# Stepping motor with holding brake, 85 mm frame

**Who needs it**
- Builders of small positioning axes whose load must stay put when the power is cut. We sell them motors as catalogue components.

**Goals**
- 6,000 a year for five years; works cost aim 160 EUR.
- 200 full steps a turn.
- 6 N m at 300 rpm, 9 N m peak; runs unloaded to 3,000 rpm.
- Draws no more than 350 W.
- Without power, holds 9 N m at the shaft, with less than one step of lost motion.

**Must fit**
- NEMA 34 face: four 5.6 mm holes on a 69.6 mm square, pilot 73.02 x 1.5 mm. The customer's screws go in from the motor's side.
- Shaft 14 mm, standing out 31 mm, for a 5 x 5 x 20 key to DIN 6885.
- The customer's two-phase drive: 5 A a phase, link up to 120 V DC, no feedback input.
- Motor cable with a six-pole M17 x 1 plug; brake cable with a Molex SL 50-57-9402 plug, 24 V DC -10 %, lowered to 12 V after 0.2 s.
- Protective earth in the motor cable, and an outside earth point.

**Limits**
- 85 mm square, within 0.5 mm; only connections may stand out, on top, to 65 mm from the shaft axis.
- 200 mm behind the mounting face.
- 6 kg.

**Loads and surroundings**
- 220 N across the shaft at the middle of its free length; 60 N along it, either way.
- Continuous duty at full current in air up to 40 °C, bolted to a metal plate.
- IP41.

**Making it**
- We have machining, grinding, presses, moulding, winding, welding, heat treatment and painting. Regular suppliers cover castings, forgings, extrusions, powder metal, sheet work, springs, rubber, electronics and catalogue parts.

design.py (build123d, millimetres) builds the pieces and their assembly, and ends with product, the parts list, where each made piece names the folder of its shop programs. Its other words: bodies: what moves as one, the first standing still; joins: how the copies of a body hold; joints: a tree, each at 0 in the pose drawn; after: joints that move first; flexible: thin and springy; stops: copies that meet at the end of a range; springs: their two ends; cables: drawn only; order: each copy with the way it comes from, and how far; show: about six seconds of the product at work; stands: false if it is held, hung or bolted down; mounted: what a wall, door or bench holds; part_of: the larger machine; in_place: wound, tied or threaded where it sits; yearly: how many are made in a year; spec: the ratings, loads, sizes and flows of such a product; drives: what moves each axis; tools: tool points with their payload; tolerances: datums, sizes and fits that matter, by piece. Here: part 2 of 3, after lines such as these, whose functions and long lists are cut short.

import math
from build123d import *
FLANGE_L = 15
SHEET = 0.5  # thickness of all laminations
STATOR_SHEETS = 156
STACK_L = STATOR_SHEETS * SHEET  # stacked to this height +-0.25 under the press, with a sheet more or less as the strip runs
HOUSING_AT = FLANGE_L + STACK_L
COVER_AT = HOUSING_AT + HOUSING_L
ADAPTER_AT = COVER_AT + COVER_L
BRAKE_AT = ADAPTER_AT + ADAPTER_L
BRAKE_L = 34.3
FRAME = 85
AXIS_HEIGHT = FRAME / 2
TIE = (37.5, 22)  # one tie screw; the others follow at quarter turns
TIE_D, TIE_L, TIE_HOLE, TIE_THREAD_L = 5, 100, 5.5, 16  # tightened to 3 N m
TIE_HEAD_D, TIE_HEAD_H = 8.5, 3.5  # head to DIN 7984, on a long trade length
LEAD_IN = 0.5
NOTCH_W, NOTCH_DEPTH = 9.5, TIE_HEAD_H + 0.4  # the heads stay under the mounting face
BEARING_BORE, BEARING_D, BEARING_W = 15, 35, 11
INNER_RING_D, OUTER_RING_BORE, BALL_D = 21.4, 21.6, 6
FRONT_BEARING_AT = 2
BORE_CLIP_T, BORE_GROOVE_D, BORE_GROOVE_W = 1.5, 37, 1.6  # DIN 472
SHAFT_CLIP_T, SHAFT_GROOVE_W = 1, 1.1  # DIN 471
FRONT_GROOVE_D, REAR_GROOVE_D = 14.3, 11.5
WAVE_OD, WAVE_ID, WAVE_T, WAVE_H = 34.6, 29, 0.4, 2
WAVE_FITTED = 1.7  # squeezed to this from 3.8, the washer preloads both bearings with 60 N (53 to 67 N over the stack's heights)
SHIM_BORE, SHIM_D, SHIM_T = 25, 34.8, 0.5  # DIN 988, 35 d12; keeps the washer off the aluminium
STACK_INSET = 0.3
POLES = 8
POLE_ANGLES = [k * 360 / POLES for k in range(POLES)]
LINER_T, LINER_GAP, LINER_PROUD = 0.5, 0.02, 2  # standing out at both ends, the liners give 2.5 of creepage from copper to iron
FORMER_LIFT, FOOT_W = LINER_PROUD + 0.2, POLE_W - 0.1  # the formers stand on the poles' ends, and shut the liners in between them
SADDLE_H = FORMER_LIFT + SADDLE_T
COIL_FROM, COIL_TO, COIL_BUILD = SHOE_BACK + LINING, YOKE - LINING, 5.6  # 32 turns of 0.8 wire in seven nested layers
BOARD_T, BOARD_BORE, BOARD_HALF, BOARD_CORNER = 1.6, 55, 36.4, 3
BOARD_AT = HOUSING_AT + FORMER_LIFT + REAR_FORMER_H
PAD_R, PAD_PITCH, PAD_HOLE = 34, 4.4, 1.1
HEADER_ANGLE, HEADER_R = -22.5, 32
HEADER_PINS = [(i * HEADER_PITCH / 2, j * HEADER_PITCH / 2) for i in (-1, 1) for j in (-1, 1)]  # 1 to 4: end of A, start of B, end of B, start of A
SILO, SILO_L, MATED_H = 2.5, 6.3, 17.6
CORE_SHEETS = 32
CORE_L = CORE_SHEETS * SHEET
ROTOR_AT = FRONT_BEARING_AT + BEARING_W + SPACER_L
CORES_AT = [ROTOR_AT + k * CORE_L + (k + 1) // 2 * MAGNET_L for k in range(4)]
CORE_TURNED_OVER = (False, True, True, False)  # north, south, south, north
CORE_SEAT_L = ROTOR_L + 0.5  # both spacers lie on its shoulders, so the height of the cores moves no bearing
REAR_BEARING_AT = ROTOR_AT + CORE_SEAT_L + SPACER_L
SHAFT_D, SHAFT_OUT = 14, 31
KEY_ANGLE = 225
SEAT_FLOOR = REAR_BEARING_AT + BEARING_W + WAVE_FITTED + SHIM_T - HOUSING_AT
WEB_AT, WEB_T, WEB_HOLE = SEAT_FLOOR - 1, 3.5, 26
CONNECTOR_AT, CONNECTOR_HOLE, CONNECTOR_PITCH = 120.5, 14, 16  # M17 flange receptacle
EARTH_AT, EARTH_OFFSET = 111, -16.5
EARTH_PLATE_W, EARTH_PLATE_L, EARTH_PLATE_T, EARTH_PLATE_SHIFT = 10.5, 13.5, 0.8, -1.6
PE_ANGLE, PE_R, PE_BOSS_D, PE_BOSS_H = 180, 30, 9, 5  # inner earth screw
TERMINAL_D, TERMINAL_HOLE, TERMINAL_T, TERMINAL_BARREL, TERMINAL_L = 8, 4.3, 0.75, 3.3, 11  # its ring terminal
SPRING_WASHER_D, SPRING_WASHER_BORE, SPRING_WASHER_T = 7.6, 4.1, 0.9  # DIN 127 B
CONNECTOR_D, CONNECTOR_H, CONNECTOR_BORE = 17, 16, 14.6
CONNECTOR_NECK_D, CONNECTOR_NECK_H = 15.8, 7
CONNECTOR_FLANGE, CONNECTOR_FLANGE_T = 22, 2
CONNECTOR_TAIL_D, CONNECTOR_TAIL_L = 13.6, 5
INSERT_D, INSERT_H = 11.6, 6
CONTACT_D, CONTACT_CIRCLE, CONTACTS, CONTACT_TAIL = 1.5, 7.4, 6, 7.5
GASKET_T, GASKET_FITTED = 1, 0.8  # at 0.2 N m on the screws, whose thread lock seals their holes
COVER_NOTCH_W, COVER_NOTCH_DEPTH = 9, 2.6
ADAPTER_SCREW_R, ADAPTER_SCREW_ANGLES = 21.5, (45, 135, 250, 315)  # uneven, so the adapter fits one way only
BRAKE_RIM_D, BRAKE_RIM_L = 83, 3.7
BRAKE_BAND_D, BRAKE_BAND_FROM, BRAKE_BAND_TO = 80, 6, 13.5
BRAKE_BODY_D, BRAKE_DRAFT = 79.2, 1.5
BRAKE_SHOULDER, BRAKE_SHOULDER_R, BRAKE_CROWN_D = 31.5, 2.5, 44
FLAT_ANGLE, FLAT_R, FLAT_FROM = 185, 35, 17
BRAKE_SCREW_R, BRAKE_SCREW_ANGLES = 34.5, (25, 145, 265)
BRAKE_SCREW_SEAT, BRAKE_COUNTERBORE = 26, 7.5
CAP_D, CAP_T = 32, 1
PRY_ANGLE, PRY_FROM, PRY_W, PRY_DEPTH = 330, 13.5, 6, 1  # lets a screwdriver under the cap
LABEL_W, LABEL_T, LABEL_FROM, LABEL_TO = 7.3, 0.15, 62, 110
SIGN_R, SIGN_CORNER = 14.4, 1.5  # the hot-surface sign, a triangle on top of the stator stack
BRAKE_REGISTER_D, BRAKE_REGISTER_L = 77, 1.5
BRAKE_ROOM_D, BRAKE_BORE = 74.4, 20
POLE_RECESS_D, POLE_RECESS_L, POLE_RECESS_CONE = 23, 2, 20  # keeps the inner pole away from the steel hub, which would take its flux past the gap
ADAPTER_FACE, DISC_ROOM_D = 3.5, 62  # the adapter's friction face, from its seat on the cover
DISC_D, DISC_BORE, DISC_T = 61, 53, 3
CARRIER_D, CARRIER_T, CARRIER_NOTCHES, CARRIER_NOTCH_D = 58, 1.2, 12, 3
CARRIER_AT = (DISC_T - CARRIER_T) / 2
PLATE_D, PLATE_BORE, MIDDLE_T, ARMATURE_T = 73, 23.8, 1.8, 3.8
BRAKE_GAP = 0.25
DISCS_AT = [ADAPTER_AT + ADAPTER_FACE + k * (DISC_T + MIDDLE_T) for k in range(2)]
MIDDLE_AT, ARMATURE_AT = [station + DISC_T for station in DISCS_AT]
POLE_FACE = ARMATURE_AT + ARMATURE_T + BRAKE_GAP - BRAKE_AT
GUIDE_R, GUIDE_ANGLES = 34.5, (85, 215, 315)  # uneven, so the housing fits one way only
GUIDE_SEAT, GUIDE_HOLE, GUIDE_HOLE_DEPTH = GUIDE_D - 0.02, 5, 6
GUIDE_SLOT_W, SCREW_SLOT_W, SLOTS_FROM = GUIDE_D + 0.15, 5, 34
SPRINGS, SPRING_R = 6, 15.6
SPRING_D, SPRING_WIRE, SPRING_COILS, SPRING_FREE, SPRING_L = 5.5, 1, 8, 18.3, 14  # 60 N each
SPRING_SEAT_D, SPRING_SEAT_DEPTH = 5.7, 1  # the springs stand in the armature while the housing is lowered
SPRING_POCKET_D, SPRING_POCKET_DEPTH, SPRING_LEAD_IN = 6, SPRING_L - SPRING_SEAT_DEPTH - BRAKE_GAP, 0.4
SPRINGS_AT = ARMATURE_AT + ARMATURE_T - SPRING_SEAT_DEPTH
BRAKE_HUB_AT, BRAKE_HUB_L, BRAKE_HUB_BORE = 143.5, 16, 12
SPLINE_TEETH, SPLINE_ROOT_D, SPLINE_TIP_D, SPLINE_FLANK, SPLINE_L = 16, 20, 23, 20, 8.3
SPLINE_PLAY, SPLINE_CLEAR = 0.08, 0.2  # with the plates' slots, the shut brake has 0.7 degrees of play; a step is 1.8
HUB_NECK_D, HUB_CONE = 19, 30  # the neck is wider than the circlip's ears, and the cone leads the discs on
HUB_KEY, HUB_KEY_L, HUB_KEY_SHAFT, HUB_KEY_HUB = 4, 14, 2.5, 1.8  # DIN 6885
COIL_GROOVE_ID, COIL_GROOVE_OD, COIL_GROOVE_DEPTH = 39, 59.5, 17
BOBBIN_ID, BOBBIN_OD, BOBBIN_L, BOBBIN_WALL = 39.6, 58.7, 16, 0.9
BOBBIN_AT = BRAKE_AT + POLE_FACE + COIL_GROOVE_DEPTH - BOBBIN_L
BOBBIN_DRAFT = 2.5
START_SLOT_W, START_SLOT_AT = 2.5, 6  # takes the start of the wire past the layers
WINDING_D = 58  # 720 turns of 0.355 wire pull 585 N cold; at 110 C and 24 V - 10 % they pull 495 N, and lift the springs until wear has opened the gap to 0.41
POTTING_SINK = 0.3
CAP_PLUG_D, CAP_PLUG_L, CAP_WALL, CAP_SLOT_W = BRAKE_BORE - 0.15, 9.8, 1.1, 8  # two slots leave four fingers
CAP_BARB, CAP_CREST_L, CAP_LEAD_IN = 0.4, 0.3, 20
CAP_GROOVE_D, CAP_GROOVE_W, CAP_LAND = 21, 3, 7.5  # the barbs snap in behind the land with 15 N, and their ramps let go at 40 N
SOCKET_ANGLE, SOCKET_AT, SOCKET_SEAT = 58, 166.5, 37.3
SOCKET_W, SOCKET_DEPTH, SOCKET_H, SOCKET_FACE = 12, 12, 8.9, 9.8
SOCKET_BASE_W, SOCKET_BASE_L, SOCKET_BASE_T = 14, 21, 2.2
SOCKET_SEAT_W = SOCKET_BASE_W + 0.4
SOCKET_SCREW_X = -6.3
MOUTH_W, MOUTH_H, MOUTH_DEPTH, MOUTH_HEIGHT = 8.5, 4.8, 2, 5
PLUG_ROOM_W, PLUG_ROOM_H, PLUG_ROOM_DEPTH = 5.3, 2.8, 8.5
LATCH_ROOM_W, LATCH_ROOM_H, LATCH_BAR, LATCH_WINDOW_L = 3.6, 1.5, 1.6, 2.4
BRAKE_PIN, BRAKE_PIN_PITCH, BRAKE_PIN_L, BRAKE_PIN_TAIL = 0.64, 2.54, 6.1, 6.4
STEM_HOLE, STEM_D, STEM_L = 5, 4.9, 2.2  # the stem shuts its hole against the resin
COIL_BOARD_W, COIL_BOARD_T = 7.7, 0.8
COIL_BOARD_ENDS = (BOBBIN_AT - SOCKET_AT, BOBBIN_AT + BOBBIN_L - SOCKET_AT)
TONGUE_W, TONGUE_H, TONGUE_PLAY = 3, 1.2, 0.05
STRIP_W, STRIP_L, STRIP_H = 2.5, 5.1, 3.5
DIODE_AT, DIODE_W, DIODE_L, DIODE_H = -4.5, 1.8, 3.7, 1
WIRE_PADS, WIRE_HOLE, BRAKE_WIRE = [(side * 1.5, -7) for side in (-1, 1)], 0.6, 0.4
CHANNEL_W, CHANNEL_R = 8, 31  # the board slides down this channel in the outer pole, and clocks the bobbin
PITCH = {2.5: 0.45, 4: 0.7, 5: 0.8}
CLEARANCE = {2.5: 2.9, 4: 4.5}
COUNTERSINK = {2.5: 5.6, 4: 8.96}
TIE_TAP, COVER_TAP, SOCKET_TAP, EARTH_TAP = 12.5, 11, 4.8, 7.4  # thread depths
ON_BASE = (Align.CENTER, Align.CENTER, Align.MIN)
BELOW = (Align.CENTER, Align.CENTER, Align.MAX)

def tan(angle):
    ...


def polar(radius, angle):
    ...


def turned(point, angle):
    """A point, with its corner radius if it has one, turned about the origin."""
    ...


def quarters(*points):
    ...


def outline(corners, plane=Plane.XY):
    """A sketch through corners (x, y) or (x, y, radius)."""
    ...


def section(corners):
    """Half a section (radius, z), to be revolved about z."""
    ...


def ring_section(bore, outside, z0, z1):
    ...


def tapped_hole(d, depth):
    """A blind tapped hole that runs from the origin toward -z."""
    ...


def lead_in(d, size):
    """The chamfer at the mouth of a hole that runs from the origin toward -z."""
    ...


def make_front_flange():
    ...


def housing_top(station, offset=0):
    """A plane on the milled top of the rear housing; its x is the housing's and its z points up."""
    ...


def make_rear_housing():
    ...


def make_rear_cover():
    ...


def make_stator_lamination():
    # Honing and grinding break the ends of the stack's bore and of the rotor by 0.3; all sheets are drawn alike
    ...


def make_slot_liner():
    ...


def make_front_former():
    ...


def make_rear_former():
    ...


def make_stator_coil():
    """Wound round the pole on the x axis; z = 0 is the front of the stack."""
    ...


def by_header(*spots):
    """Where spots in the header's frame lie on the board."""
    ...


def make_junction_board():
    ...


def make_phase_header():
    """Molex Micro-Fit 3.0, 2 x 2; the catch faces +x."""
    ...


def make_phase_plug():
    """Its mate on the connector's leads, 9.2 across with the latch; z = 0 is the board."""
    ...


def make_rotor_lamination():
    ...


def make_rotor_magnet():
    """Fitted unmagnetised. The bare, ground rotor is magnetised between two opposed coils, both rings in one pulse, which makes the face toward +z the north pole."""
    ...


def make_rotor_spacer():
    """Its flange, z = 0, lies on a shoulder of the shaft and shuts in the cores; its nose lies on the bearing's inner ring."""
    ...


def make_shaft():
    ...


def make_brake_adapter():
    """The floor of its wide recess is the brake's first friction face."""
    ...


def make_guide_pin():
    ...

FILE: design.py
def brake_body_corners():
    """The cast skin behind the turned band, as (radius, z)."""
    body = BRAKE_BODY_D / 2
    return [(body, BRAKE_BAND_TO), (body - (BRAKE_SHOULDER - BRAKE_BAND_TO) * tan(BRAKE_DRAFT), BRAKE_SHOULDER, BRAKE_SHOULDER_R), (BRAKE_CROWN_D / 2, BRAKE_L), (0, BRAKE_L)]


def brake_flat():
    """What the cast flat for the rating plate takes off the body."""
    lean = (BRAKE_L - FLAT_FROM) * tan(BRAKE_DRAFT)
    with BuildPart() as flat:
        side = Plane.XZ.rotated((0, 0, FLAT_ANGLE))
        extrude(outline([(FLAT_R + lean / 2, FLAT_FROM, 1.5), (FLAT_R + 10, FLAT_FROM - 3), (FLAT_R + 10, BRAKE_L), (FLAT_R - lean / 2, BRAKE_L)], side), BRAKE_BODY_D / 2, both=True)
    return flat.part


def socket_seat():
    """The milled seat of the socket on the brake housing; x points toward the viewer."""
    return Plane((*polar(SOCKET_SEAT, SOCKET_ANGLE), SOCKET_AT - BRAKE_AT), x_dir=(*polar(1, SOCKET_ANGLE + 90), 0), z_dir=(*polar(1, SOCKET_ANGLE), 0))


def board_channel(z):
    groove = (COIL_GROOVE_ID + COIL_GROOVE_OD) / 4
    with BuildSketch(Plane.XY.offset(z)) as channel:
        with PolarLocations((groove + CHANNEL_R) / 2, 1, SOCKET_ANGLE):
            SlotCenterToCenter(CHANNEL_R - groove, CHANNEL_W)
    return channel.sketch


def pole_recess_corners():
    """The mouth of the bore in the inner pole, as (radius, z)."""
    recess, bore, floor = POLE_RECESS_D / 2, BRAKE_BORE / 2, POLE_FACE + POLE_RECESS_L
    return [(recess, POLE_FACE), (recess, floor), (bore, floor + (recess - bore) / tan(POLE_RECESS_CONE))]


def make_brake_housing():
    """Magnet body and housing in one; z = 0 lies on the adapter."""
    rim, band, register, room = BRAKE_RIM_D / 2, BRAKE_BAND_D / 2, BRAKE_REGISTER_D / 2, BRAKE_ROOM_D / 2
    step = BRAKE_REGISTER_L + 0.3
    with BuildPart() as housing:
        revolve(section([(0, POLE_FACE), (room, POLE_FACE), (room, step), (register, step), (register, 0.3), (register + 0.3, 0), (rim - 0.3, 0), (rim, 0.3), (rim, BRAKE_RIM_L),
                         (band, BRAKE_BAND_FROM), (band, BRAKE_BAND_TO), *brake_body_corners()]), Axis.Z)
        add(brake_flat(), mode=Mode.SUBTRACT)
        Cylinder(BRAKE_BORE / 2, BRAKE_L, align=ON_BASE, mode=Mode.SUBTRACT)
        chamfer(housing.edges(Select.LAST).sort_by(Axis.Z)[-1], LEAD_IN)
        revolve(section([(0, POLE_FACE), *pole_recess_corners()]), Axis.Z, mode=Mode.SUBTRACT)
        revolve(ring_section(BRAKE_BORE - 1, CAP_GROOVE_D, BRAKE_L - CAP_LAND - CAP_GROOVE_W, BRAKE_L - CAP_LAND), Axis.Z, mode=Mode.SUBTRACT)
        revolve(ring_section(COIL_GROOVE_ID, COIL_GROOVE_OD, POLE_FACE, POLE_FACE + COIL_GROOVE_DEPTH), Axis.Z, mode=Mode.SUBTRACT)
        extrude(board_channel(POLE_FACE), COIL_GROOVE_DEPTH, mode=Mode.SUBTRACT)
        with Locations((0, 0, POLE_FACE)):
            with PolarLocations(SPRING_R, SPRINGS):
                Cylinder(SPRING_POCKET_D / 2, SPRING_POCKET_DEPTH, align=ON_BASE, mode=Mode.SUBTRACT)
                add(lead_in(SPRING_POCKET_D, SPRING_LEAD_IN), rotation=(180, 0, 0), mode=Mode.SUBTRACT)
            with Locations(*[polar(GUIDE_R, a) for a in GUIDE_ANGLES]):
                Cylinder(GUIDE_HOLE / 2, GUIDE_HOLE_DEPTH, align=ON_BASE, mode=Mode.SUBTRACT)
        with BuildSketch(Plane.XY.offset(BRAKE_L)):
            with PolarLocations(PRY_FROM, 1, PRY_ANGLE):
                SlotOverall(band, PRY_W, align=(Align.MIN, Align.CENTER))
        extrude(amount=-PRY_DEPTH, mode=Mode.SUBTRACT)
        with Locations(*[(*polar(BRAKE_SCREW_R, a), BRAKE_L) for a in BRAKE_SCREW_ANGLES]):
            CounterBoreHole(CLEARANCE[4] / 2, BRAKE_COUNTERBORE / 2, BRAKE_L - BRAKE_SCREW_SEAT)
        with Locations(socket_seat()):
            Box(BRAKE_BODY_D, SOCKET_SEAT_W, 5, align=ON_BASE, mode=Mode.SUBTRACT)
            Cylinder(STEM_HOLE / 2, SOCKET_SEAT - CHANNEL_R, align=BELOW, mode=Mode.SUBTRACT)
            with Locations((SOCKET_SCREW_X, 0)):
                add(tapped_hole(2.5, SOCKET_TAP), mode=Mode.SUBTRACT)
    return housing.part


def plate_slots():
    """Width and angle: three slots ride on the guide pins, three pass the brake screws."""
    return [(GUIDE_SLOT_W, a) for a in GUIDE_ANGLES] + [(SCREW_SLOT_W, a) for a in BRAKE_SCREW_ANGLES]


def brake_plate(thickness):
    with BuildPart() as plate:
        with BuildSketch():
            Circle(PLATE_D / 2)
            Circle(PLATE_BORE / 2, mode=Mode.SUBTRACT)
            for width, angle in plate_slots():
                with PolarLocations(SLOTS_FROM + width / 2, 1, angle):
                    SlotCenterToCenter(width, width, mode=Mode.SUBTRACT)
        extrude(amount=thickness)
    return plate.part


def make_middle_plate():
    return brake_plate(MIDDLE_T)


def make_armature():
    with BuildPart() as armature:
        add(brake_plate(ARMATURE_T))
        with Locations((0, 0, ARMATURE_T)):
            with PolarLocations(SPRING_R, SPRINGS):
                Cylinder(SPRING_SEAT_D / 2, SPRING_SEAT_DEPTH, align=BELOW, mode=Mode.SUBTRACT)
    return armature.part


def spline_corners(play=0, clear=0):
    """The hub's teeth; with play between the flanks and clearance at root and tip, the hole that slides on them."""
    pitch_r = (SPLINE_ROOT_D + SPLINE_TIP_D) / 4
    half = math.pi * pitch_r / SPLINE_TEETH / 2 + play / 2
    flank = [(r, half - (r - pitch_r) * tan(SPLINE_FLANK), 0.3) for r in (SPLINE_ROOT_D / 2 + clear, SPLINE_TIP_D / 2 + clear)]
    tooth = [(x, -y, r) for x, y, r in flank] + flank[::-1]
    return [turned(c, k * 360 / SPLINE_TEETH) for k in range(SPLINE_TEETH) for c in tooth]


def carrier_notches():
    return [polar(CARRIER_D / 2, k * 360 / CARRIER_NOTCHES) for k in range(CARRIER_NOTCHES)]


def make_disc_carrier():
    """The steel web of a disc; the notches in its rim key the lining."""
    with BuildPart() as carrier:
        with BuildSketch():
            Circle(CARRIER_D / 2)
            add(outline(spline_corners(SPLINE_PLAY, SPLINE_CLEAR)), mode=Mode.SUBTRACT)
            with Locations(*carrier_notches()):
                Circle(CARRIER_NOTCH_D / 2, mode=Mode.SUBTRACT)
        extrude(amount=CARRIER_T)
    return carrier.part


def make_friction_disc():
    """The lining, pressed round the carrier's rim."""
    with BuildPart() as disc:
        revolve(ring_section(DISC_BORE, DISC_D, 0, DISC_T), Axis.Z)
        with Locations((0, 0, CARRIER_AT)):
            add(make_disc_carrier(), mode=Mode.SUBTRACT)
    return disc.part


def brake_hub_bore(d):
    with BuildSketch() as bore:
        Circle(d / 2)
        RectangleRounded(BRAKE_HUB_BORE / 2 + HUB_KEY_HUB, HUB_KEY, 0.16, align=(Align.MIN, Align.CENTER))
    return bore.sketch


def make_brake_hub():
    tip, neck = SPLINE_TIP_D / 2, HUB_NECK_D / 2
    with BuildPart() as hub:
        extrude(outline(spline_corners()), BRAKE_HUB_L)
        revolve(section([(tip + 1, SPLINE_L - 1 / tan(HUB_CONE)), (neck, SPLINE_L + (tip - neck) / tan(HUB_CONE)), (neck, BRAKE_HUB_L - LEAD_IN), (neck - LEAD_IN, BRAKE_HUB_L), (tip + 1, BRAKE_HUB_L)]), Axis.Z, mode=Mode.SUBTRACT)
        extrude(brake_hub_bore(BRAKE_HUB_BORE), BRAKE_HUB_L, mode=Mode.SUBTRACT)
    return hub.part


def make_brake_spring():
    with BuildPart() as spring:
        revolve(ring_section(SPRING_D - 2 * SPRING_WIRE, SPRING_D, 0, SPRING_L), Axis.Z)
    return spring.part


def winding_section(outside):
    """The room between the bobbin's flanges, which lean apart for draft."""
    barrel = BOBBIN_ID / 2 + BOBBIN_WALL
    root = BOBBIN_WALL + (BOBBIN_OD / 2 - barrel) * tan(BOBBIN_DRAFT)
    tip = root - (outside / 2 - barrel) * tan(BOBBIN_DRAFT)
    return section([(barrel, root, 0.3), (outside / 2, tip), (outside / 2, BOBBIN_L - tip), (barrel, BOBBIN_L - root, 0.3)])


def make_brake_bobbin():
    """On its +x side each flange has a flat seat and a tongue for the coil board."""
    bore, rim, lean = BOBBIN_ID / 2, BOBBIN_OD / 2, BOBBIN_L / 2 * tan(0.6)
    with BuildPart() as bobbin:
        revolve(section([(bore, 0), (rim, 0), (rim, BOBBIN_L), (bore, BOBBIN_L), (bore - lean, BOBBIN_L / 2)]), Axis.Z)
        revolve(winding_section(BOBBIN_OD), Axis.Z, mode=Mode.SUBTRACT)
        with Locations((rim, 0, 0), (rim, 0, BOBBIN_L - BOBBIN_WALL)):
            Box(1, COIL_BOARD_W, BOBBIN_WALL, align=(Align.MAX, Align.CENTER, Align.MIN))
        for end, inner in ((0, BOBBIN_WALL), (BOBBIN_L, BOBBIN_L - BOBBIN_WALL)):
            extrude(outline([(-TONGUE_W / 2, end), (TONGUE_W / 2, end), (TONGUE_W / 2, inner, 0.5), (-TONGUE_W / 2, inner, 0.5)], Plane.YZ.offset(rim - 0.5)), TONGUE_H + 0.5, dir=(1, 0, 0))
        with BuildSketch():
            with Locations((rim, START_SLOT_AT)):
                Trapezoid(START_SLOT_W, rim / 2, 88, rotation=90, align=(Align.CENTER, Align.MIN))
            Circle(bore + BOBBIN_WALL + 0.4, mode=Mode.SUBTRACT)
        extrude(amount=2 * BOBBIN_WALL, mode=Mode.SUBTRACT)
    return bobbin.part


def make_brake_coil():
    with BuildPart() as coil:
        revolve(winding_section(WINDING_D), Axis.Z)
    return coil.part


def coil_board_corners():
    """A notch in each end takes a tongue of the bobbin."""
    half, notch, depth = COIL_BOARD_W / 2, TONGUE_W / 2 + TONGUE_PLAY, BOBBIN_WALL + TONGUE_PLAY
    return [(way * x, end + way * y, *r) for end, way in zip(COIL_BOARD_ENDS, (1, -1))
            for x, y, *r in ((-half, 0), (-notch, 0), (-notch, depth, 0.5), (notch, depth, 0.5), (notch, 0), (half, 0))]


def make_coil_board():
    with BuildPart() as board:
        with BuildSketch():
            add(outline(coil_board_corners()))
            with Locations(*WIRE_PADS):
                Circle(WIRE_HOLE / 2, mode=Mode.SUBTRACT)
        extrude(amount=COIL_BOARD_T)
    return board.part


def make_coil_socket():
    """Low socket strip for two square pins."""
    with BuildPart() as strip:
        Box(STRIP_W, STRIP_L, STRIP_H, align=ON_BASE)
        with GridLocations(0, BRAKE_PIN_PITCH, 1, 2):
            Box(BRAKE_PIN, BRAKE_PIN, STRIP_H, align=ON_BASE, mode=Mode.SUBTRACT)
    return strip.part


def make_suppressor():
    """SOD-123FL case."""
    with BuildPart() as diode:
        Box(DIODE_L, DIODE_W, DIODE_H, align=ON_BASE)
    return diode.part


def make_potting():
    """Epoxy over and round the bobbin and its board; z = 0 is the bobbin's front."""
    board = Pos(0, 0, BRAKE_AT - BOBBIN_AT) * socket_seat().location * Pos(0, 0, BOBBIN_OD / 2 - SOCKET_SEAT)
    top, inner, outer = BOBBIN_L + POTTING_SINK - COIL_GROOVE_DEPTH, COIL_GROOVE_ID / 2, COIL_GROOVE_OD / 2
    with BuildPart() as potting:
        extrude(board_channel(top), BOBBIN_L - top)
        Cylinder(BOBBIN_OD / 2, BOBBIN_L, align=ON_BASE, mode=Mode.SUBTRACT)
        revolve(section([(inner, top), (outer, top), (outer, BOBBIN_L), (BOBBIN_OD / 2, BOBBIN_L), (BOBBIN_OD / 2, 0), (inner, 0)]), Axis.Z)
        add(make_brake_bobbin(), rotation=(0, 0, SOCKET_ANGLE), mode=Mode.SUBTRACT)
        with Locations(board):
            with Locations((0, sum(COIL_BOARD_ENDS) / 2, -1)):
                Box(CHANNEL_W, BOBBIN_L, 1 + COIL_BOARD_T, align=ON_BASE, mode=Mode.SUBTRACT)
            with Locations((0, 0, COIL_BOARD_T)):
                Box(STRIP_W, STRIP_L, CHANNEL_W, align=ON_BASE, mode=Mode.SUBTRACT)
            with Locations((0, DIODE_AT, COIL_BOARD_T)):
                add(make_suppressor(), mode=Mode.SUBTRACT)
    return potting.part


def cap_slot(plane):
    """One of the two slots between the cap's fingers; it widens toward their tips."""
    root, tip = CAP_SLOT_W / 2, CAP_SLOT_W / 2 + CAP_PLUG_L * tan(3)
    with BuildPart() as slot:
        extrude(outline([(-root, 0), (root, 0), (tip, -CAP_PLUG_L), (-tip, -CAP_PLUG_L)], plane), CAP_D / 2, both=True)
    return slot.part


def make_rear_cap():
    plug, barb, foot = CAP_PLUG_D / 2, BRAKE_BORE / 2 + CAP_BARB, 0.05 - CAP_LAND
    crest = foot - (barb - plug)
    nose = barb - (CAP_PLUG_L + crest - CAP_CREST_L) * tan(CAP_LEAD_IN)
    with BuildPart() as cap:
        revolve(section([(0, CAP_T), (CAP_D / 2, CAP_T, 0.4), (CAP_D / 2, 0), (plug, 0), (plug, foot), (barb, crest), (barb, crest - CAP_CREST_L), (nose, -CAP_PLUG_L),
                         (plug - CAP_WALL + 0.15, -CAP_PLUG_L), (plug - CAP_WALL, 0, 0.4), (0, 0)]), Axis.Z)
        add([cap_slot(Plane.XZ), cap_slot(Plane.YZ)], mode=Mode.SUBTRACT)
    return cap.part


def socket_mouth():
    """The mouth, and behind it the room for the plug; the channel for the plug's latch keys it."""
    face = Plane.YZ.offset(SOCKET_FACE)
    with BuildPart() as mouth:
        with BuildSketch(face):
            with Locations((0, MOUTH_HEIGHT)):
                RectangleRounded(MOUTH_W, MOUTH_H, 1)
        extrude(amount=-MOUTH_DEPTH, taper=1)
        with BuildSketch(face):
            with Locations((0, MOUTH_HEIGHT)):
                Rectangle(PLUG_ROOM_W, PLUG_ROOM_H)
                Rectangle(LATCH_ROOM_W, PLUG_ROOM_H / 2 + LATCH_ROOM_H, align=(Align.CENTER, Align.MIN))
        extrude(amount=-PLUG_ROOM_DEPTH, taper=0.5)
    return mouth.part


def make_brake_socket():
    """Moulded round its two contacts."""
    with BuildPart() as socket:
        with BuildSketch():
            RectangleRounded(SOCKET_BASE_L, SOCKET_BASE_W, 2.5)
        extrude(amount=SOCKET_BASE_T, taper=1)
        with BuildSketch(Plane.XY.offset(SOCKET_BASE_T)):
            with Locations((SOCKET_FACE, 0)):
                RectangleRounded(SOCKET_DEPTH, SOCKET_W, 1, align=(Align.MAX, Align.CENTER))
        extrude(amount=SOCKET_H - SOCKET_BASE_T, taper=1)
        fillet(socket.faces().sort_by(Axis.Z)[-1].edges(), 0.5)
        with BuildSketch():
            Circle(STEM_D / 2)
        extrude(amount=-STEM_L, taper=2)
        add(socket_mouth(), mode=Mode.SUBTRACT)
        with BuildSketch(Plane.XY.offset(SOCKET_H)):  # the plug's latch hooks into this window
            with Locations((SOCKET_FACE - LATCH_BAR, 0)):
                Rectangle(LATCH_WINDOW_L, LATCH_ROOM_W - 0.4, align=(Align.MAX, Align.CENTER))
        extrude(amount=-LATCH_ROOM_H, taper=1, mode=Mode.SUBTRACT)
        with Locations((SOCKET_SCREW_X, 0, SOCKET_BASE_T)):
            CounterSinkHole(CLEARANCE[2.5] / 2, COUNTERSINK[2.5] / 2, counter_sink_angle=90)
        with GridLocations(0, BRAKE_PIN_PITCH, 1, 2):
            add(make_brake_contact(), mode=Mode.SUBTRACT)
    return socket.part


def make_brake_contact():
    """A right-angle pin, lying as it does in the socket."""
    half, tip = BRAKE_PIN / 2, SOCKET_FACE - PLUG_ROOM_DEPTH + BRAKE_PIN_L
    with BuildPart() as pin:
        extrude(outline([(-half, -BRAKE_PIN_TAIL), (half, -BRAKE_PIN_TAIL), (half, MOUTH_HEIGHT - half, 0.3), (tip, MOUTH_HEIGHT - half), (tip, MOUTH_HEIGHT + half), (-half, MOUTH_HEIGHT + half, 0.9)], Plane.XZ), half, both=True)
        chamfer([*pin.faces().sort_by(Axis.X)[-1].edges(), *pin.faces().sort_by(Axis.Z)[0].edges()], 0.15)
    return pin.part


def make_label():
    with BuildPart() as label:
        revolve(ring_section(BRAKE_BAND_D, BRAKE_BAND_D + 2 * LABEL_T, 0, LABEL_W), Axis.Z, LABEL_TO - LABEL_FROM)
        fillet(label.edges().filter_by(lambda e: e.length < 2 * LABEL_T), 1.5)
    return label.part


def make_hot_sign():
    """A warning triangle; its z points away from the stack."""
    with BuildPart() as sign:
        extrude(outline([(*polar(SIGN_R, a), SIGN_CORNER) for a in (90, 210, 330)]), LABEL_T)
    return sign.part


# ======================================================================== connector and earthing
def connector_flange(bore, screw_hole):
    with BuildSketch() as flange:
        RectangleRounded(CONNECTOR_FLANGE, CONNECTOR_FLANGE, 3)
        Circle(bore / 2, mode=Mode.SUBTRACT)
        with GridLocations(CONNECTOR_PITCH, CONNECTOR_PITCH, 2, 2):
            Circle(screw_hole / 2, mode=Mode.SUBTRACT)
    return flange.sketch


def make_connector_shell():
    """Its M17 x 1 thread takes the nut of the motor cable's plug."""
    thread, neck, bore, tail = CONNECTOR_D / 2, CONNECTOR_NECK_D / 2, CONNECTOR_BORE / 2, CONNECTOR_TAIL_D / 2
    with BuildPart() as shell:
        extrude(connector_flange(INSERT_D, 2.7), CONNECTOR_FLANGE_T)
        revolve(section([(INSERT_D / 2, -CONNECTOR_TAIL_L), (tail, -CONNECTOR_TAIL_L), (tail, CONNECTOR_FLANGE_T), (neck, CONNECTOR_FLANGE_T), (neck, CONNECTOR_NECK_H), (thread, CONNECTOR_NECK_H + 0.6),
                         (thread, CONNECTOR_H - 0.6), (neck, CONNECTOR_H), (bore, CONNECTOR_H), (bore, INSERT_H), (INSERT_D / 2, INSERT_H)]), Axis.Z)
    return shell.part


def make_connector_insert():
    """Black insulator; its collar lines the shell and carries the key."""
    bore, top = CONNECTOR_BORE / 2, CONNECTOR_H - 0.3
    with BuildPart() as insert:
        revolve(section([(0, -CONNECTOR_TAIL_L), (INSERT_D / 2, -CONNECTOR_TAIL_L), (INSERT_D / 2, INSERT_H), (bore, INSERT_H), (bore, top), (bore - 0.7, top), (bore - 0.7, INSERT_H + 2), (0, INSERT_H + 2)]), Axis.Z)
        with Locations((0, 0, INSERT_H)):
            with PolarLocations(bore - 1.1, 1, 150):
                Box(1.4, 1.6, top - INSERT_H, align=ON_BASE)
        with PolarLocations(CONTACT_CIRCLE / 2, CONTACTS):
            Hole(CONTACT_D / 2)
    return insert.part


def make_connector_pin():
    with BuildPart() as pin:
        with Locations((0, 0, -CONTACT_TAIL)):
            Cylinder(CONTACT_D / 2, CONTACT_TAIL + CONNECTOR_H - 0.8, align=ON_BASE)
        fillet(pin.edges().sort_by(Axis.Z)[-1], 0.6)
    return pin.part


def make_connector_gasket():
    with BuildPart() as gasket:
        extrude(connector_flange(CONNECTOR_HOLE, 3), GASKET_T)
    return gasket.part


def earth_plate_corners():
    x, y = EARTH_PLATE_L / 2, EARTH_PLATE_W / 2
    return [(EARTH_PLATE_SHIFT + i * x, j * y, 1) for i, j in ((-1, -1), (1, -1), (1, 1), (-1, 1))]


def make_earth_plate():
    with BuildPart() as plate:
        extrude(outline(earth_plate_corners()), EARTH_PLATE_T)
        Hole(CLEARANCE[4] / 2)
    return plate.part


# ======================================================================== standard parts
def ball_track(play):
    with BuildPart() as track:
        with Locations((0, 0, BEARING_W / 2)):
            Torus((BEARING_BORE + BEARING_D) / 4, BALL_D / 2 + play)
    return track.part


def make_bearing_inner():
    with BuildPart() as ring:
        revolve(ring_section(BEARING_BORE, INNER_RING_D, 0, BEARING_W), Axis.Z)
        add(ball_track(0.02), mode=Mode.SUBTRACT)
    return ring.part


def make_bearing_outer():
    """The outer ring, with the balls and both seals."""
    seal, race = OUTER_RING_BORE / 2, WAVE_ID / 2
    with BuildPart() as ring:
        revolve(section([(seal, 0.3), (race, 0.3), (race, 0), (BEARING_D / 2, 0, 0.6), (BEARING_D / 2, BEARING_W, 0.6), (race, BEARING_W), (race, BEARING_W - 0.3), (seal, BEARING_W - 0.3)]), Axis.Z)
        add(ball_track(0))
    return ring.part


def make_wave_washer():
    rise = (WAVE_H - WAVE_T) / 2
    rims = [Edge.make_spline([(*polar(d / 2, a), rise + polar(rise, 3 * a)[0]) for a in range(0, 360, 10)], periodic=True) for d in (WAVE_ID, WAVE_OD)]
    with BuildPart() as washer:
        extrude(Face.make_surface_from_curves(*rims), amount=WAVE_T, dir=(0, 0, 1))
    return washer.part


def make_shim():
    with BuildPart() as shim:
        revolve(ring_section(SHIM_BORE, SHIM_D, 0, SHIM_T), Axis.Z)
    return shim.part


def make_bore_circlip(lug=5.4, back=3.4, eye=2.5, gap=6.8):
    outer, across = BORE_GROOVE_D / 2, gap / 2 + eye
    reach = outer - lug + eye
    turn = math.asin(across / reach)
    with BuildPart() as ring:
        with BuildSketch() as flat:
            Circle(outer + back)
            with Locations((0, -0.2 * back)):
                Circle(outer - 0.8 * back, mode=Mode.SUBTRACT)
            with Locations(Rot(0, 0, math.degrees(turn))):
                with Locations((-gap / 4, -outer)):
                    Rectangle(2 * eye + gap / 2, 2 * lug)
            mirror(about=Plane.YZ)
            Circle(outer, mode=Mode.INTERSECT)
            Rectangle(gap, 2 * outer, align=(Align.CENTER, Align.MAX), mode=Mode.SUBTRACT)
            fillet(flat.vertices(), 0.2 * back)
            with Locations(*[(side * across, -reach * math.cos(turn)) for side in (-1, 1)]):
                Circle(eye / 2, mode=Mode.SUBTRACT)
        extrude(amount=BORE_CLIP_T)
    return ring.part


def shaft_circlip(groove, lug, back, eye=1.7, wide=3.4, gap=3.3):
    inner, across = groove / 2, (gap + wide) / 2
    with BuildPart() as ring:
        with BuildSketch() as flat:
            with Locations((0, 0.2 * back)):
                Circle(inner + 0.8 * back)
            with Locations((-across, -0.6 * inner), (across, -0.6 * inner)):
                Rectangle(wide, inner + lug, align=(Align.CENTER, Align.MAX))
            Circle(inner + lug, mode=Mode.INTERSECT)
            Circle(inner, mode=Mode.SUBTRACT)
            Rectangle(gap, inner + 2 * lug, align=(Align.CENTER, Align.MAX), mode=Mode.SUBTRACT)
            fillet(flat.vertices(), 0.15 * back)
            down = math.sqrt((inner + lug - eye) ** 2 - across**2)
            with Locations((-across, -down), (across, -down)):
                Circle(eye / 2, mode=Mode.SUBTRACT)
        extrude(amount=SHAFT_CLIP_T)
    return ring.part


def make_shaft_circlip():
    return shaft_circlip(FRONT_GROOVE_D, 3.6, 2.2)


def make_hub_circlip():
    return shaft_circlip(REAR_GROOVE_D, 3.3, 1.8)


def make_hub_key():
    with BuildPart() as key:
        with BuildSketch():
            SlotOverall(HUB_KEY_L, HUB_KEY)
        extrude(amount=HUB_KEY)
        chamfer(key.edges().filter_by(Axis.Z, reverse=True), 0.2)
    return key.part


def screw(d, length, head, key=None):
    """A screw with its shank toward -z. head: the head's half section from the shank to the top; key: its hexagon socket, or none for a cross recess."""
    top, tip = head[-1][1], 0.6 * PITCH[d]
    with BuildPart() as part:
        revolve(section([(0, -length), (d / 2 - tip, -length), (d / 2, tip - length), *head, (0, top)]), Axis.Z)
        with BuildSketch(Plane.XY.offset(top)):
            if key:
                RegularPolygon(key / 2, 6, major_radius=False)
            else:
                Rectangle(d, d / 4)
                Rectangle(d / 4, d)
        extrude(amount=-0.45 * d, mode=Mode.SUBTRACT)
    return part.part


def cap_screw(d, length, head_d, head_h, key):
    return screw(d, length, [(d / 2, 0), (head_d / 2, 0), (head_d / 2, head_h - 0.4), (head_d / 2 - 0.4, head_h)], key)


def pan_screw(d, length, head_h):
    return screw(d, length, [(d / 2, 0), (d, 0), (d, 0.8 * head_h, 0.45 * head_h), (0.55 * d, head_h)])


def countersunk_screw(d, length, key):
    return screw(d, length, [(d / 2, (d - COUNTERSINK[d]) / 2), (COUNTERSINK[d] / 2, 0)], key)


def make_tie_screw():
    return cap_screw(TIE_D, TIE_L, TIE_HEAD_D, TIE_HEAD_H, 4)


def make_cover_screw():
    return screw(4, 12, [(2, 0), (3.8, 0), (3.8, 0.4), (3.1, 1.7, 2), (1.6, 2.2)], 2.5)


def make_brake_screw():
    return cap_screw(4, 30, 7, 4, 3)


def make_adapter_screw():
    return countersunk_screw(4, 12, 2.5)


def make_socket_screw():
    return countersunk_screw(2.5, 6, 1.5)


def make_connector_screw():
    return pan_screw(2.5, 6, 2.1)


def make_earth_screw():
    return pan_screw(4, 8, 3.1)


def make_spring_washer():
    with BuildPart() as washer:
        revolve(ring_section(SPRING_WASHER_BORE, SPRING_WASHER_D, 0, SPRING_WASHER_T), Axis.Z, 354)
    return washer.part


def make_ring_terminal():
    with BuildPart() as terminal:
        with BuildSketch():
            Circle(TERMINAL_D / 2)
            Rectangle(6.8, 0.85 * TERMINAL_BARREL, align=(Align.MIN, Align.CENTER))
            Circle(TERMINAL_HOLE / 2, mode=Mode.SUBTRACT)
        extrude(amount=TERMINAL_T)
        with BuildSketch(Plane.YZ.offset(TERMINAL_L)):
            with Locations((0, TERMINAL_BARREL / 2)):
                Circle(TERMINAL_BARREL / 2)
                Circle(TERMINAL_BARREL / 2 - TERMINAL_T, mode=Mode.SUBTRACT)
        extrude(amount=-4.8)
    return terminal.part


# ======================================================================== assembly
MOTOR_AXIS = Location(Plane((0, 0, AXIS_HEIGHT), x_dir=(0, 1, 0), z_dir=(1, 0, 0)))
TURNED_OVER = Rot(180, 0, 0)


def at(station, angle=0, spot=(0, 0)):
    """A place at a station of the axis, moved across to spot and turned by angle."""
    return MOTOR_AXIS * Pos(*spot, station) * Rot(0, 0, angle)


def rotor_sheet_place(core, k):
    station = CORES_AT[core] + k * SHEET
    return at(station + SHEET, KEY_ANGLE) * TURNED_OVER if CORE_TURNED_OVER[core] else at(station, KEY_ANGLE)


GASKET_PLACE = at(HOUSING_AT) * housing_top(CONNECTOR_AT).location
CONNECTOR_PLACE = GASKET_PLACE * Pos(0, 0, GASKET_FITTED)
EARTH_PLACE = at(HOUSING_AT) * housing_top(EARTH_AT, EARTH_OFFSET).location
PE_PLACE = at(HOUSING_AT + WEB_AT + WEB_T + PE_BOSS_H, 70, polar(PE_R, PE_ANGLE))
HEADER_PLACE = at(BOARD_AT + BOARD_T, HEADER_ANGLE, polar(HEADER_R, HEADER_ANGLE))
SOCKET_PLACE = at(BRAKE_AT) * socket_seat().location
COIL_BOARD_PLACE = SOCKET_PLACE * Pos(0, 0, BOBBIN_OD / 2 - SOCKET_SEAT)
CONTACT_SPOTS = [polar(CONTACT_CIRCLE / 2, k * 360 / CONTACTS) for k in range(CONTACTS)]
SPRING_SPOTS = [polar(SPRING_R, k * 360 / SPRINGS) for k in range(SPRINGS)]

if __name__ == "__main__":
    stator_sheet, rotor_sheet, liner, coil = make_stator_lamination(), make_rotor_lamination(), make_slot_liner(), make_stator_coil()
    magnet, spacer, inner_ring, outer_ring = make_rotor_magnet(), make_rotor_spacer(), make_bearing_inner(), make_bearing_outer()
    connector_pin, brake_contact, guide_pin, spring = make_connector_pin(), make_brake_contact(), make_guide_pin(), make_brake_spring()
    disc, carrier = make_friction_disc(), make_disc_carrier()
    tie_screw, cover_screw, adapter_screw, brake_screw = make_tie_screw(), make_cover_screw(), make_adapter_screw(), make_brake_screw()
    connector_screw, earth_screw, spring_washer = make_connector_screw(), make_earth_screw(), make_spring_washer()
    assembly = Compound(children=[
        at(0) * make_front_flange(),  # Front flange-1
        *[at(FLANGE_L + k * SHEET) * stator_sheet for k in range(STATOR_SHEETS)],  # Stator lamination
        *[at(FLANGE_L - LINER_PROUD, a) * liner for a in POLE_ANGLES],  # Slot liner
        at(FLANGE_L - FORMER_LIFT) * TURNED_OVER * make_front_former(),  # Front coil former-1
        at(HOUSING_AT + FORMER_LIFT) * make_rear_former(),  # Rear coil former-1
        *[at(FLANGE_L, a) * coil for a in POLE_ANGLES],  # Stator coil
        at(BOARD_AT) * make_junction_board(),  # Junction board-1
        HEADER_PLACE * make_phase_header(),  # Phase header-1
        HEADER_PLACE * make_phase_plug(),  # Phase plug-1
        at(HOUSING_AT) * make_rear_housing(),  # Rear housing-1
        *[at(NOTCH_DEPTH, 0, p) * TURNED_OVER * tie_screw for p in quarters(TIE)],  # Tie screw, thread lock

        at(0, KEY_ANGLE) * make_shaft(),  # Shaft-1
        *[rotor_sheet_place(core, k) * rotor_sheet for core in range(4) for k in range(CORE_SHEETS)],  # Rotor lamination
        at(CORES_AT[1]) * TURNED_OVER * magnet,  # Rotor magnet-1
        at(CORES_AT[2] + CORE_L) * magnet,  # Rotor magnet-2
        at(ROTOR_AT) * TURNED_OVER * spacer,  # Rotor spacer-1
        at(ROTOR_AT + CORE_SEAT_L) * spacer,  # Rotor spacer-2
        *[at(station) * inner_ring for station in (FRONT_BEARING_AT, REAR_BEARING_AT)],  # Bearing inner ring
        *[at(station) * outer_ring for station in (FRONT_BEARING_AT, REAR_BEARING_AT)],  # Bearing outer ring
        at(FRONT_BEARING_AT + BEARING_W) * make_bore_circlip(),  # Bore circlip-1
        at(FRONT_BEARING_AT - SHAFT_CLIP_T) * make_shaft_circlip(),  # Shaft circlip-1
        at(REAR_BEARING_AT + BEARING_W + (WAVE_FITTED - WAVE_H) / 2) * make_wave_washer(),  # Wave washer-1
        at(HOUSING_AT + SEAT_FLOOR - SHIM_T) * make_shim(),  # Shim ring-1
        GASKET_PLACE * make_connector_gasket(),  # Connector gasket-1
        CONNECTOR_PLACE * make_connector_shell(),  # Connector shell-1
        CONNECTOR_PLACE * make_connector_insert(),  # Connector insert-1
        *[CONNECTOR_PLACE * Pos(p) * connector_pin for p in CONTACT_SPOTS],  # Connector pin
        *[CONNECTOR_PLACE * Pos(*p, CONNECTOR_FLANGE_T) * connector_screw for p in quarters((CONNECTOR_PITCH / 2, CONNECTOR_PITCH / 2))],  # Connector screw, thread lock
        EARTH_PLACE * make_earth_plate(),  # Earth plate-1
        PE_PLACE * make_ring_terminal(),  # Earth ring terminal-1
        *[place * Pos(0, 0, t) * spring_washer for place, t in ((EARTH_PLACE, EARTH_PLATE_T), (PE_PLACE, TERMINAL_T))],  # Spring washer
        *[place * Pos(0, 0, t + SPRING_WASHER_T) * earth_screw for place, t in ((EARTH_PLACE, EARTH_PLATE_T), (PE_PLACE, TERMINAL_T))],  # Earth screw
        at(COVER_AT) * make_rear_cover(),  # Rear cover-1
        *[at(ADAPTER_AT - COVER_NOTCH_DEPTH, 0, p) * cover_screw for p in quarters(TIE)],  # Cover screw, thread lock
        at(ADAPTER_AT) * make_brake_adapter(),  # Brake adapter-1
        *[at(ADAPTER_AT, 0, polar(GUIDE_R, a)) * guide_pin for a in GUIDE_ANGLES],  # Guide pin
        *[at(ADAPTER_AT + ADAPTER_FACE, 0, polar(ADAPTER_SCREW_R, a)) * adapter_screw for a in ADAPTER_SCREW_ANGLES],  # Adapter screw, thread lock
        at(BRAKE_HUB_AT + BRAKE_HUB_L / 2, KEY_ANGLE) * Pos(BRAKE_HUB_BORE / 2 - HUB_KEY_SHAFT, 0) * Rot(0, 90, 0) * make_hub_key(),  # Hub key-1
        at(BRAKE_HUB_AT, KEY_ANGLE) * make_brake_hub(),  # Brake hub-1
        at(BRAKE_HUB_AT + BRAKE_HUB_L) * make_hub_circlip(),  # Hub circlip-1
        at(BRAKE_AT) * make_brake_housing(),  # Brake housing-1
        at(BOBBIN_AT, SOCKET_ANGLE) * make_brake_bobbin(),  # Brake bobbin-1
        at(BOBBIN_AT) * make_brake_coil(),  # Brake coil-1
        COIL_BOARD_PLACE * make_coil_board(),  # Coil board-1
        COIL_BOARD_PLACE * Pos(0, 0, COIL_BOARD_T) * make_coil_socket(),  # Coil socket-1
        COIL_BOARD_PLACE * Pos(0, DIODE_AT, COIL_BOARD_T) * make_suppressor(),  # Suppressor diode-1
        at(BOBBIN_AT) * make_potting(),  # Potting-1
        *[at(SPRINGS_AT, 0, p) * spring for p in SPRING_SPOTS],  # Brake spring
        at(ARMATURE_AT) * make_armature(),  # Brake armature-1
        at(MIDDLE_AT) * make_middle_plate(),  # Middle plate-1
        *[at(station, KEY_ANGLE) * disc for station in DISCS_AT],  # Friction disc
        *[at(station + CARRIER_AT, KEY_ANGLE) * carrier for station in DISCS_AT],  # Disc carrier
        *[at(BRAKE_AT + BRAKE_SCREW_SEAT, 0, polar(BRAKE_SCREW_R, a)) * brake_screw for a in BRAKE_SCREW_ANGLES],  # Brake screw, thread lock
        SOCKET_PLACE * make_brake_socket(),  # Brake socket-1
        *[SOCKET_PLACE * Pos(0, side * BRAKE_PIN_PITCH / 2) * brake_contact for side in (-1, 1)],  # Brake contact
        SOCKET_PLACE * Pos(SOCKET_SCREW_X, 0, SOCKET_BASE_T) * make_socket_screw(),  # Socket screw, thread lock-1
        at(BRAKE_AT + BRAKE_L) * make_rear_cap(),  # Rear cap-1
        at(BRAKE_AT + BRAKE_BAND_FROM + 0.1, LABEL_FROM) * make_label(),  # Label-1
        at(FLANGE_L + STACK_L / 2, 0, (0, FRAME / 2 - STACK_INSET)) * Rot(-90, 0, 0) * make_hot_sign(),  # Hot surface sign-1
    ])


def copies(piece, count):
    return [f"{piece}-{k + 1}" for k in range(count)]


def point(place, *xyz):
    return [round(v, 3) for v in (place * Pos(*xyz)).position]


def way(place, *xyz):
    return [round(v, 4) for v in (place * Pos(*xyz)).position - place.position]


def waypoint(place, xyz, heading):
    return ["frame", point(place, *xyz), way(place, *heading)]


def put(names, side, travel):
    return {"put": [names] if isinstance(names, str) else names, "from": side, "travel": travel}


def phase_lead(contact, pin, finish):
    """From a connector pin, in a loop through the terminal room, to the phase plug."""
    start = (CONNECTOR_PLACE * Pos(*CONTACT_SPOTS[contact], -CONTACT_TAIL)).position
    x, y = by_header(HEADER_PINS[pin])[0]
    crest = COVER_AT - 5.5 - HEADER_PINS[pin][1] * 0.7
    return {"d": 1.8, "finish": finish, "through": [
        waypoint(CONNECTOR_PLACE, (*CONTACT_SPOTS[contact], -CONTACT_TAIL), (0, 0, -1)),
        waypoint(MOTOR_AXIS, (x - 10, 20 + HEADER_PINS[pin][0], (start.X + crest) / 2), (0.6, -0.7, 0.3)),
        waypoint(MOTOR_AXIS, (x - 1, y + 9, crest), (0.15, -1, 0)),
        waypoint(HEADER_PLACE, (*HEADER_PINS[pin], MATED_H - 2), (0, 0, -1))]}


def coil_lead(pole, side):
    return {"d": 0.8, "finish": "copper", "through": [
        waypoint(at(HOUSING_AT, pole), (PAD_R, side * PAD_PITCH / 2, SADDLE_H + COIL_BUILD), (0, 0, 1)),
        waypoint(at(BOARD_AT, pole), (PAD_R, side * PAD_PITCH / 2, BOARD_T), (0, 0, 1))]}


def brake_lead(x, y):
    return {"d": BRAKE_WIRE, "finish": "copper", "through": [
        waypoint(COIL_BOARD_PLACE, (x, y, math.sqrt((WINDING_D / 2) ** 2 - x**2) - BOBBIN_OD / 2), (0, 0, 1)),
        waypoint(COIL_BOARD_PLACE, (x, y, COIL_BOARD_T), (0, 0, 1))]}


FRONT, REAR, UP, OUTWARD = [-1, 0, 0], [1, 0, 0], [0, 0, 1], way(SOCKET_PLACE, 0, 0, 1)
STATOR, ROTOR = copies("Stator lamination", STATOR_SHEETS), copies("Rotor lamination", 4 * CORE_SHEETS)
COILS, LINERS = copies("Stator coil", POLES), copies("Slot liner", POLES)
CORES = [ROTOR[k * CORE_SHEETS:(k + 1) * CORE_SHEETS] for k in range(4)]
DISCS = list(zip(copies("Friction disc", 2), copies("Disc carrier", 2)))
LINING_R, KEYWAY_N9 = (DISC_D + DISC_BORE) / 4, [-0.03, 0]
ROTOR_STACK = [*ROTOR[:CORE_SHEETS], "Rotor magnet-1", *ROTOR[CORE_SHEETS:3 * CORE_SHEETS], "Rotor magnet-2", *ROTOR[3 * CORE_SHEETS:]]
CONNECTOR = "M17 x 1 flange receptacle, 6 pins, keyed, 630 V 14 A"

product = {
    "name": "Hybrid stepper motor, 85 mm frame, with spring-applied holding brake",
    "yearly": 6000,
    "pieces": {
        "Front flange": {"folder": "front_flange", "material": "aluminium A380", "finish": "#15161a paint"},
        "Stator lamination": {"folder": "stator_lamination", "material": "electrical steel M400-50A", "finish": "#15161a paint"},
        "Slot liner": {"folder": "slot_liner", "material": "PET", "finish": "white plastic", "flexible": True},
        "Front coil former": {"folder": "front_former", "material": "PA6-GF30 V0", "finish": "white plastic"},
        "Rear coil former": {"folder": "rear_former", "material": "PA6-GF30 V0", "finish": "white plastic"},
        "Stator coil": {"bought": "enamelled copper winding wire 0.8 mm, class F, 32 turns, 0.23 ohm, 5 A", "material": "copper", "finish": "copper", "grams": 29.5},
        "Junction board": {"folder": "junction_board", "material": "FR4", "finish": "green plastic"},
        "Phase header": {"bought": "Molex Micro-Fit 3.0 header 43045-0413, 2 x 2 pins, gold, 600 V 8.5 A, 125 C", "material": "LCP, gold-plated brass", "finish": "black plastic", "grams": 0.8},
        "Phase plug": {"bought": "Molex Micro-Fit 3.0 keyed, latching plug 43025-0400 with gold crimp contacts, 600 V 8.5 A, 125 C", "material": "polyester, gold-plated bronze", "finish": "black plastic", "grams": 1},
        "Rear housing": {"folder": "rear_housing", "material": "aluminium A380", "finish": "#101114 paint"},
        "Tie screw, thread lock": {"bought": "low head cap screw DIN 7984 M5x100, 8.8", "material": "steel", "finish": "zinc steel", "grams": 16,
                      "threads": [{"male": True, "d": TIE_D, "pitch": PITCH[TIE_D], "from": [0, 0, TIE_THREAD_L - TIE_L], "to": [0, 0, -TIE_L]}]},
        "Shaft": {"folder": "shaft", "material": "stainless steel 303", "finish": "stainless steel"},
        "Rotor lamination": {"folder": "rotor_lamination", "material": "electrical steel M400-50A", "finish": "steel"},
        "Rotor magnet": {"bought": "ring magnet 48 x 20.2 x 3, oriented along, delivered unmagnetised, neodymium N38SH, 150 C", "material": "neodymium magnet", "finish": "nickel", "grams": 33},  # a size made to order
        "Rotor spacer": {"folder": "rotor_spacer", "material": "aluminium 6061-T6", "finish": "aluminium"},
        "Bearing inner ring": {"bought": "BEARING 6202"},
        "Bearing outer ring": {"bought": "BEARING 6202"},
        "Bore circlip": {"bought": "bore circlip DIN 472 35 x 1.5, groove 37 x 1.6", "material": "spring steel", "finish": "blackened spring steel", "grams": 3.3},
        "Shaft circlip": {"bought": "shaft circlip DIN 471 15 x 1, groove 14.3 x 1.1", "material": "spring steel", "finish": "blackened spring steel", "grams": 0.7},
        "Wave washer": {"bought": "wave spring washer for bearing 6202, 34.6 x 29 x 0.4, 60 N", "material": "spring steel", "finish": "bright steel", "grams": 0.9, "flexible": True},
        "Shim ring": {"bought": "shim ring 25 x 35 x 0.5, steel, DIN 988", "material": "steel strip, cold rolled", "finish": "steel", "grams": 1.85},
        "Connector gasket": {"folder": "connector_gasket", "material": "rubber NBR", "finish": "black rubber"},
        "Connector shell": {"bought": CONNECTOR, "material": "brass", "finish": "nickel", "grams": 15},
        "Connector insert": {"bought": CONNECTOR, "material": "PBT", "finish": "black plastic", "grams": 2},
        "Connector pin": {"bought": CONNECTOR, "material": "brass", "finish": "silver", "grams": 0.3},
        "Connector screw, thread lock": {"bought": "ISO7045 M2.5x6", "finish": "nickel"},
        "Earth plate": {"folder": "earth_plate", "material": "brass C260", "finish": "tin"},
        "Earth ring terminal": {"bought": "crimp ring terminal M4, bare, 0.5-1.5 mm2", "material": "copper, tinned", "finish": "tin", "grams": 0.6},
        "Spring washer": {"bought": "spring lock washer M4, DIN 127 B, 4.1 x 7.6 x 0.9", "material": "zinc steel", "finish": "zinc steel", "grams": 0.2},
        "Earth screw": {"bought": "ISO7045 M4x8", "finish": "zinc steel"},
        "Rear cover": {"folder": "rear_cover", "material": "aluminium A380", "finish": "#101114 paint"},
        "Cover screw, thread lock": {"bought": "ISO7380 M4x12", "finish": "zinc steel"},
        "Brake adapter": {"folder": "brake_adapter", "material": "steel C45", "finish": "#5a544a paint"},
        "Guide pin": {"bought": "hardened dowel pin 4 m6 x 20, steel, ISO 8734", "material": "hardened steel, 60 HRC", "finish": "ground steel", "grams": 1.97},
        "Adapter screw, thread lock": {"bought": "ISO10642 M4x12"},
        "Hub key": {"bought": "parallel key DIN6885 A 4 x 4 x 14, steel C45", "material": "steel C45", "finish": "bright steel", "grams": 1.65},
        "Brake hub": {"folder": "brake_hub", "material": "sintered steel", "finish": "steel"},
        "Hub circlip": {"bought": "shaft circlip DIN 471 12 x 1, groove 11.5 x 1.1", "material": "spring steel", "finish": "blackened spring steel", "grams": 0.5},
        "Brake housing": {"folder": "brake_housing", "material": "ductile iron", "finish": "#45423a paint"},
        "Brake bobbin": {"folder": "brake_bobbin", "material": "PA6-GF30 V0", "finish": "black plastic"},
        "Brake coil": {"bought": "enamelled copper winding wire 0.355 mm, class F, 720 turns, 20 ohm, 24 V 29 W, for a 12 N m brake", "material": "copper", "finish": "copper", "grams": 100},
        "Coil board": {"folder": "coil_board", "material": "FR4", "finish": "green plastic"},
        "Coil socket": {"bought": "socket strip, female 1x2, 2.54 mm pitch, surface mount, 3.5 mm high, gold, 3 A, 125 C", "material": "LCP, gold-plated bronze", "finish": "black plastic", "grams": 0.1},
        "Suppressor diode": {"bought": "bidirectional suppressor diode SMF4L33CA, 33 V, 400 W pulse", "material": "epoxy", "finish": "black plastic", "grams": 0.02},
        "Potting": {"bought": "epoxy potting resin, class F", "material": "epoxy resin", "finish": "black plastic", "grams": 4},
        "Brake spring": {"folder": "brake_spring", "material": "spring steel", "finish": "steel"},
        "Brake armature": {"folder": "brake_armature", "material": "steel DC01", "finish": "blackened steel"},
        "Friction disc": {"folder": "friction_disc", "material": "bakelite brake lining, friction value 0.28 or more when new, hot and worn", "finish": "#5b4a36 plastic"},
        "Disc carrier": {"folder": "disc_carrier", "material": "steel DC01", "finish": "blackened steel"},
        "Middle plate": {"folder": "middle_plate", "material": "steel DC01", "finish": "blackened steel"},
        "Brake screw, thread lock": {"bought": "ISO4762 M4x30", "finish": "blackened steel"},
        "Brake socket": {"folder": "brake_socket", "material": "PBT-GF30 V0", "finish": "black plastic"},
        "Brake contact": {"bought": "right-angle contact pin, 0.64 square, tinned, 60 V 3 A", "material": "brass", "finish": "silver", "grams": 0.07},
        "Socket screw, thread lock": {"bought": "ISO10642 M2.5x6", "finish": "blackened steel"},
        "Rear cap": {"folder": "rear_cap", "material": "PA6", "finish": "black plastic"},
        "Label": {"bought": "self-adhesive polyester label, blank", "material": "PET", "finish": "white plastic", "grams": 0.05},
        "Hot surface sign": {"bought": "self-adhesive polyester warning sign, hot surface, ISO 7010 W017, 25 mm, 150 C", "material": "PET", "finish": "#f5c400 plastic", "grams": 0.05},
    },
    "bodies": {
        "frame": ["Front flange-1"],
        "rotor": ["Shaft-1", *ROTOR_STACK, *copies("Rotor spacer", 2), *copies("Bearing inner ring", 2), "Shaft circlip-1", "Hub key-1", "Brake hub-1", "Hub circlip-1", *DISCS[0], *DISCS[1]],
        "armature": ["Brake armature-1"],
    },
    "joins": [
        *[[a, b, "glue"] for a, b in zip(STATOR, STATOR[1:])],  # the sheets carry a bonding varnish
        *[[a, b, "glue"] for a, b in zip(ROTOR_STACK, ROTOR_STACK[1:])],
        *[[sheet, "Shaft-1", "glue"] for sheet in ROTOR[CORE_SHEETS // 2::CORE_SHEETS]],
        ["Rotor spacer-1", ROTOR[0], "glue"],
        *[[spacer, "Shaft-1", "glue"] for spacer in copies("Rotor spacer", 2)],
        *[[ring, "Shaft-1", "press"] for ring in copies("Bearing inner ring", 2)],
        ["Bore circlip-1", "Front flange-1", "snap"], ["Shaft circlip-1", "Shaft-1", "snap"], ["Hub circlip-1", "Shaft-1", "snap"],
        ["Front coil former-1", STATOR[0], "glue"], ["Rear coil former-1", STATOR[-1], "glue"],  # the varnish of the wound stator, here and on the liners
        *[[coil, former, "tie"] for coil in COILS for former in ("Front coil former-1", "Rear coil former-1")],
        *[[liner, coil, "glue"] for liner, coil in zip(LINERS, COILS)],
        ["Junction board-1", "Rear coil former-1", "glue"],  # three pegs, sixteen soldered coil ends and the varnish hold it
        ["Phase header-1", "Junction board-1", "solder"],
        ["Phase plug-1", "Phase header-1", "snap"],
        *[[pin, "Brake adapter-1", "press"] for pin in copies("Guide pin", 3)],
        *[[lining, carrier, "overmould"] for lining, carrier in DISCS],
        ["Brake coil-1", "Brake bobbin-1", "tie"],
        ["Coil board-1", "Brake bobbin-1", "glue"],
        ["Coil socket-1", "Coil board-1", "solder"], ["Suppressor diode-1", "Coil board-1", "solder"],
        ["Potting-1", "Brake bobbin-1", "glue"], ["Potting-1", "Brake housing-1", "glue"],
        *[["Brake socket-1", pin, "overmould"] for pin in copies("Brake contact", 2)],
        ["Rear cap-1", "Brake housing-1", "snap"],
        ["Label-1", "Brake housing-1", "glue"],
        ["Hot surface sign-1", STATOR[STATOR_SHEETS // 2], "glue"],
    ],
    "joints": [
        {"name": "shaft", "type": "hinge", "on": "frame", "moves": "rotor", "at": point(MOTOR_AXIS, 0, 0, 0), "axis": REAR, "after": {"brake release": BRAKE_GAP}},
        # The brake coil draws the armature back, and the springs close it.
        {"name": "brake release", "type": "slide", "on": "frame", "moves": "armature", "at": point(MOTOR_AXIS, 0, 0, ARMATURE_AT), "axis": REAR, "range": [0, BRAKE_GAP]},
    ],
    "stops": [
        {"joint": "brake release", "at": 0, "between": ["Brake armature-1", "Friction disc-2"]},
        {"joint": "brake release", "at": BRAKE_GAP, "between": ["Brake armature-1", "Brake housing-1"]},
    ],
    "springs": [{"copy": name, "from": ["armature", point(MOTOR_AXIS, *p, SPRINGS_AT)], "to": ["frame", point(MOTOR_AXIS, *p, SPRINGS_AT + SPRING_L)]}
                for name, p in zip(copies("Brake spring", SPRINGS), SPRING_SPOTS)],
    # With 5 A in both phases it holds 9.2 N m warm. On 120 V it gives 6.8 N m up to 300 rpm and 3.7 N m at 600 rpm, and runs light to 3000 rpm.
    "drives": [{"joint": "shaft", "by": ["Stator coil-1", "Rotor magnet-1"], "rated": 6.8, "peak": 9, "speed": 1800, "brake": True}],
    "tools": [{"on": "Shaft-1", "at": point(MOTOR_AXIS, 0, 0, -SHAFT_OUT / 2), "payload_kg": 22}],
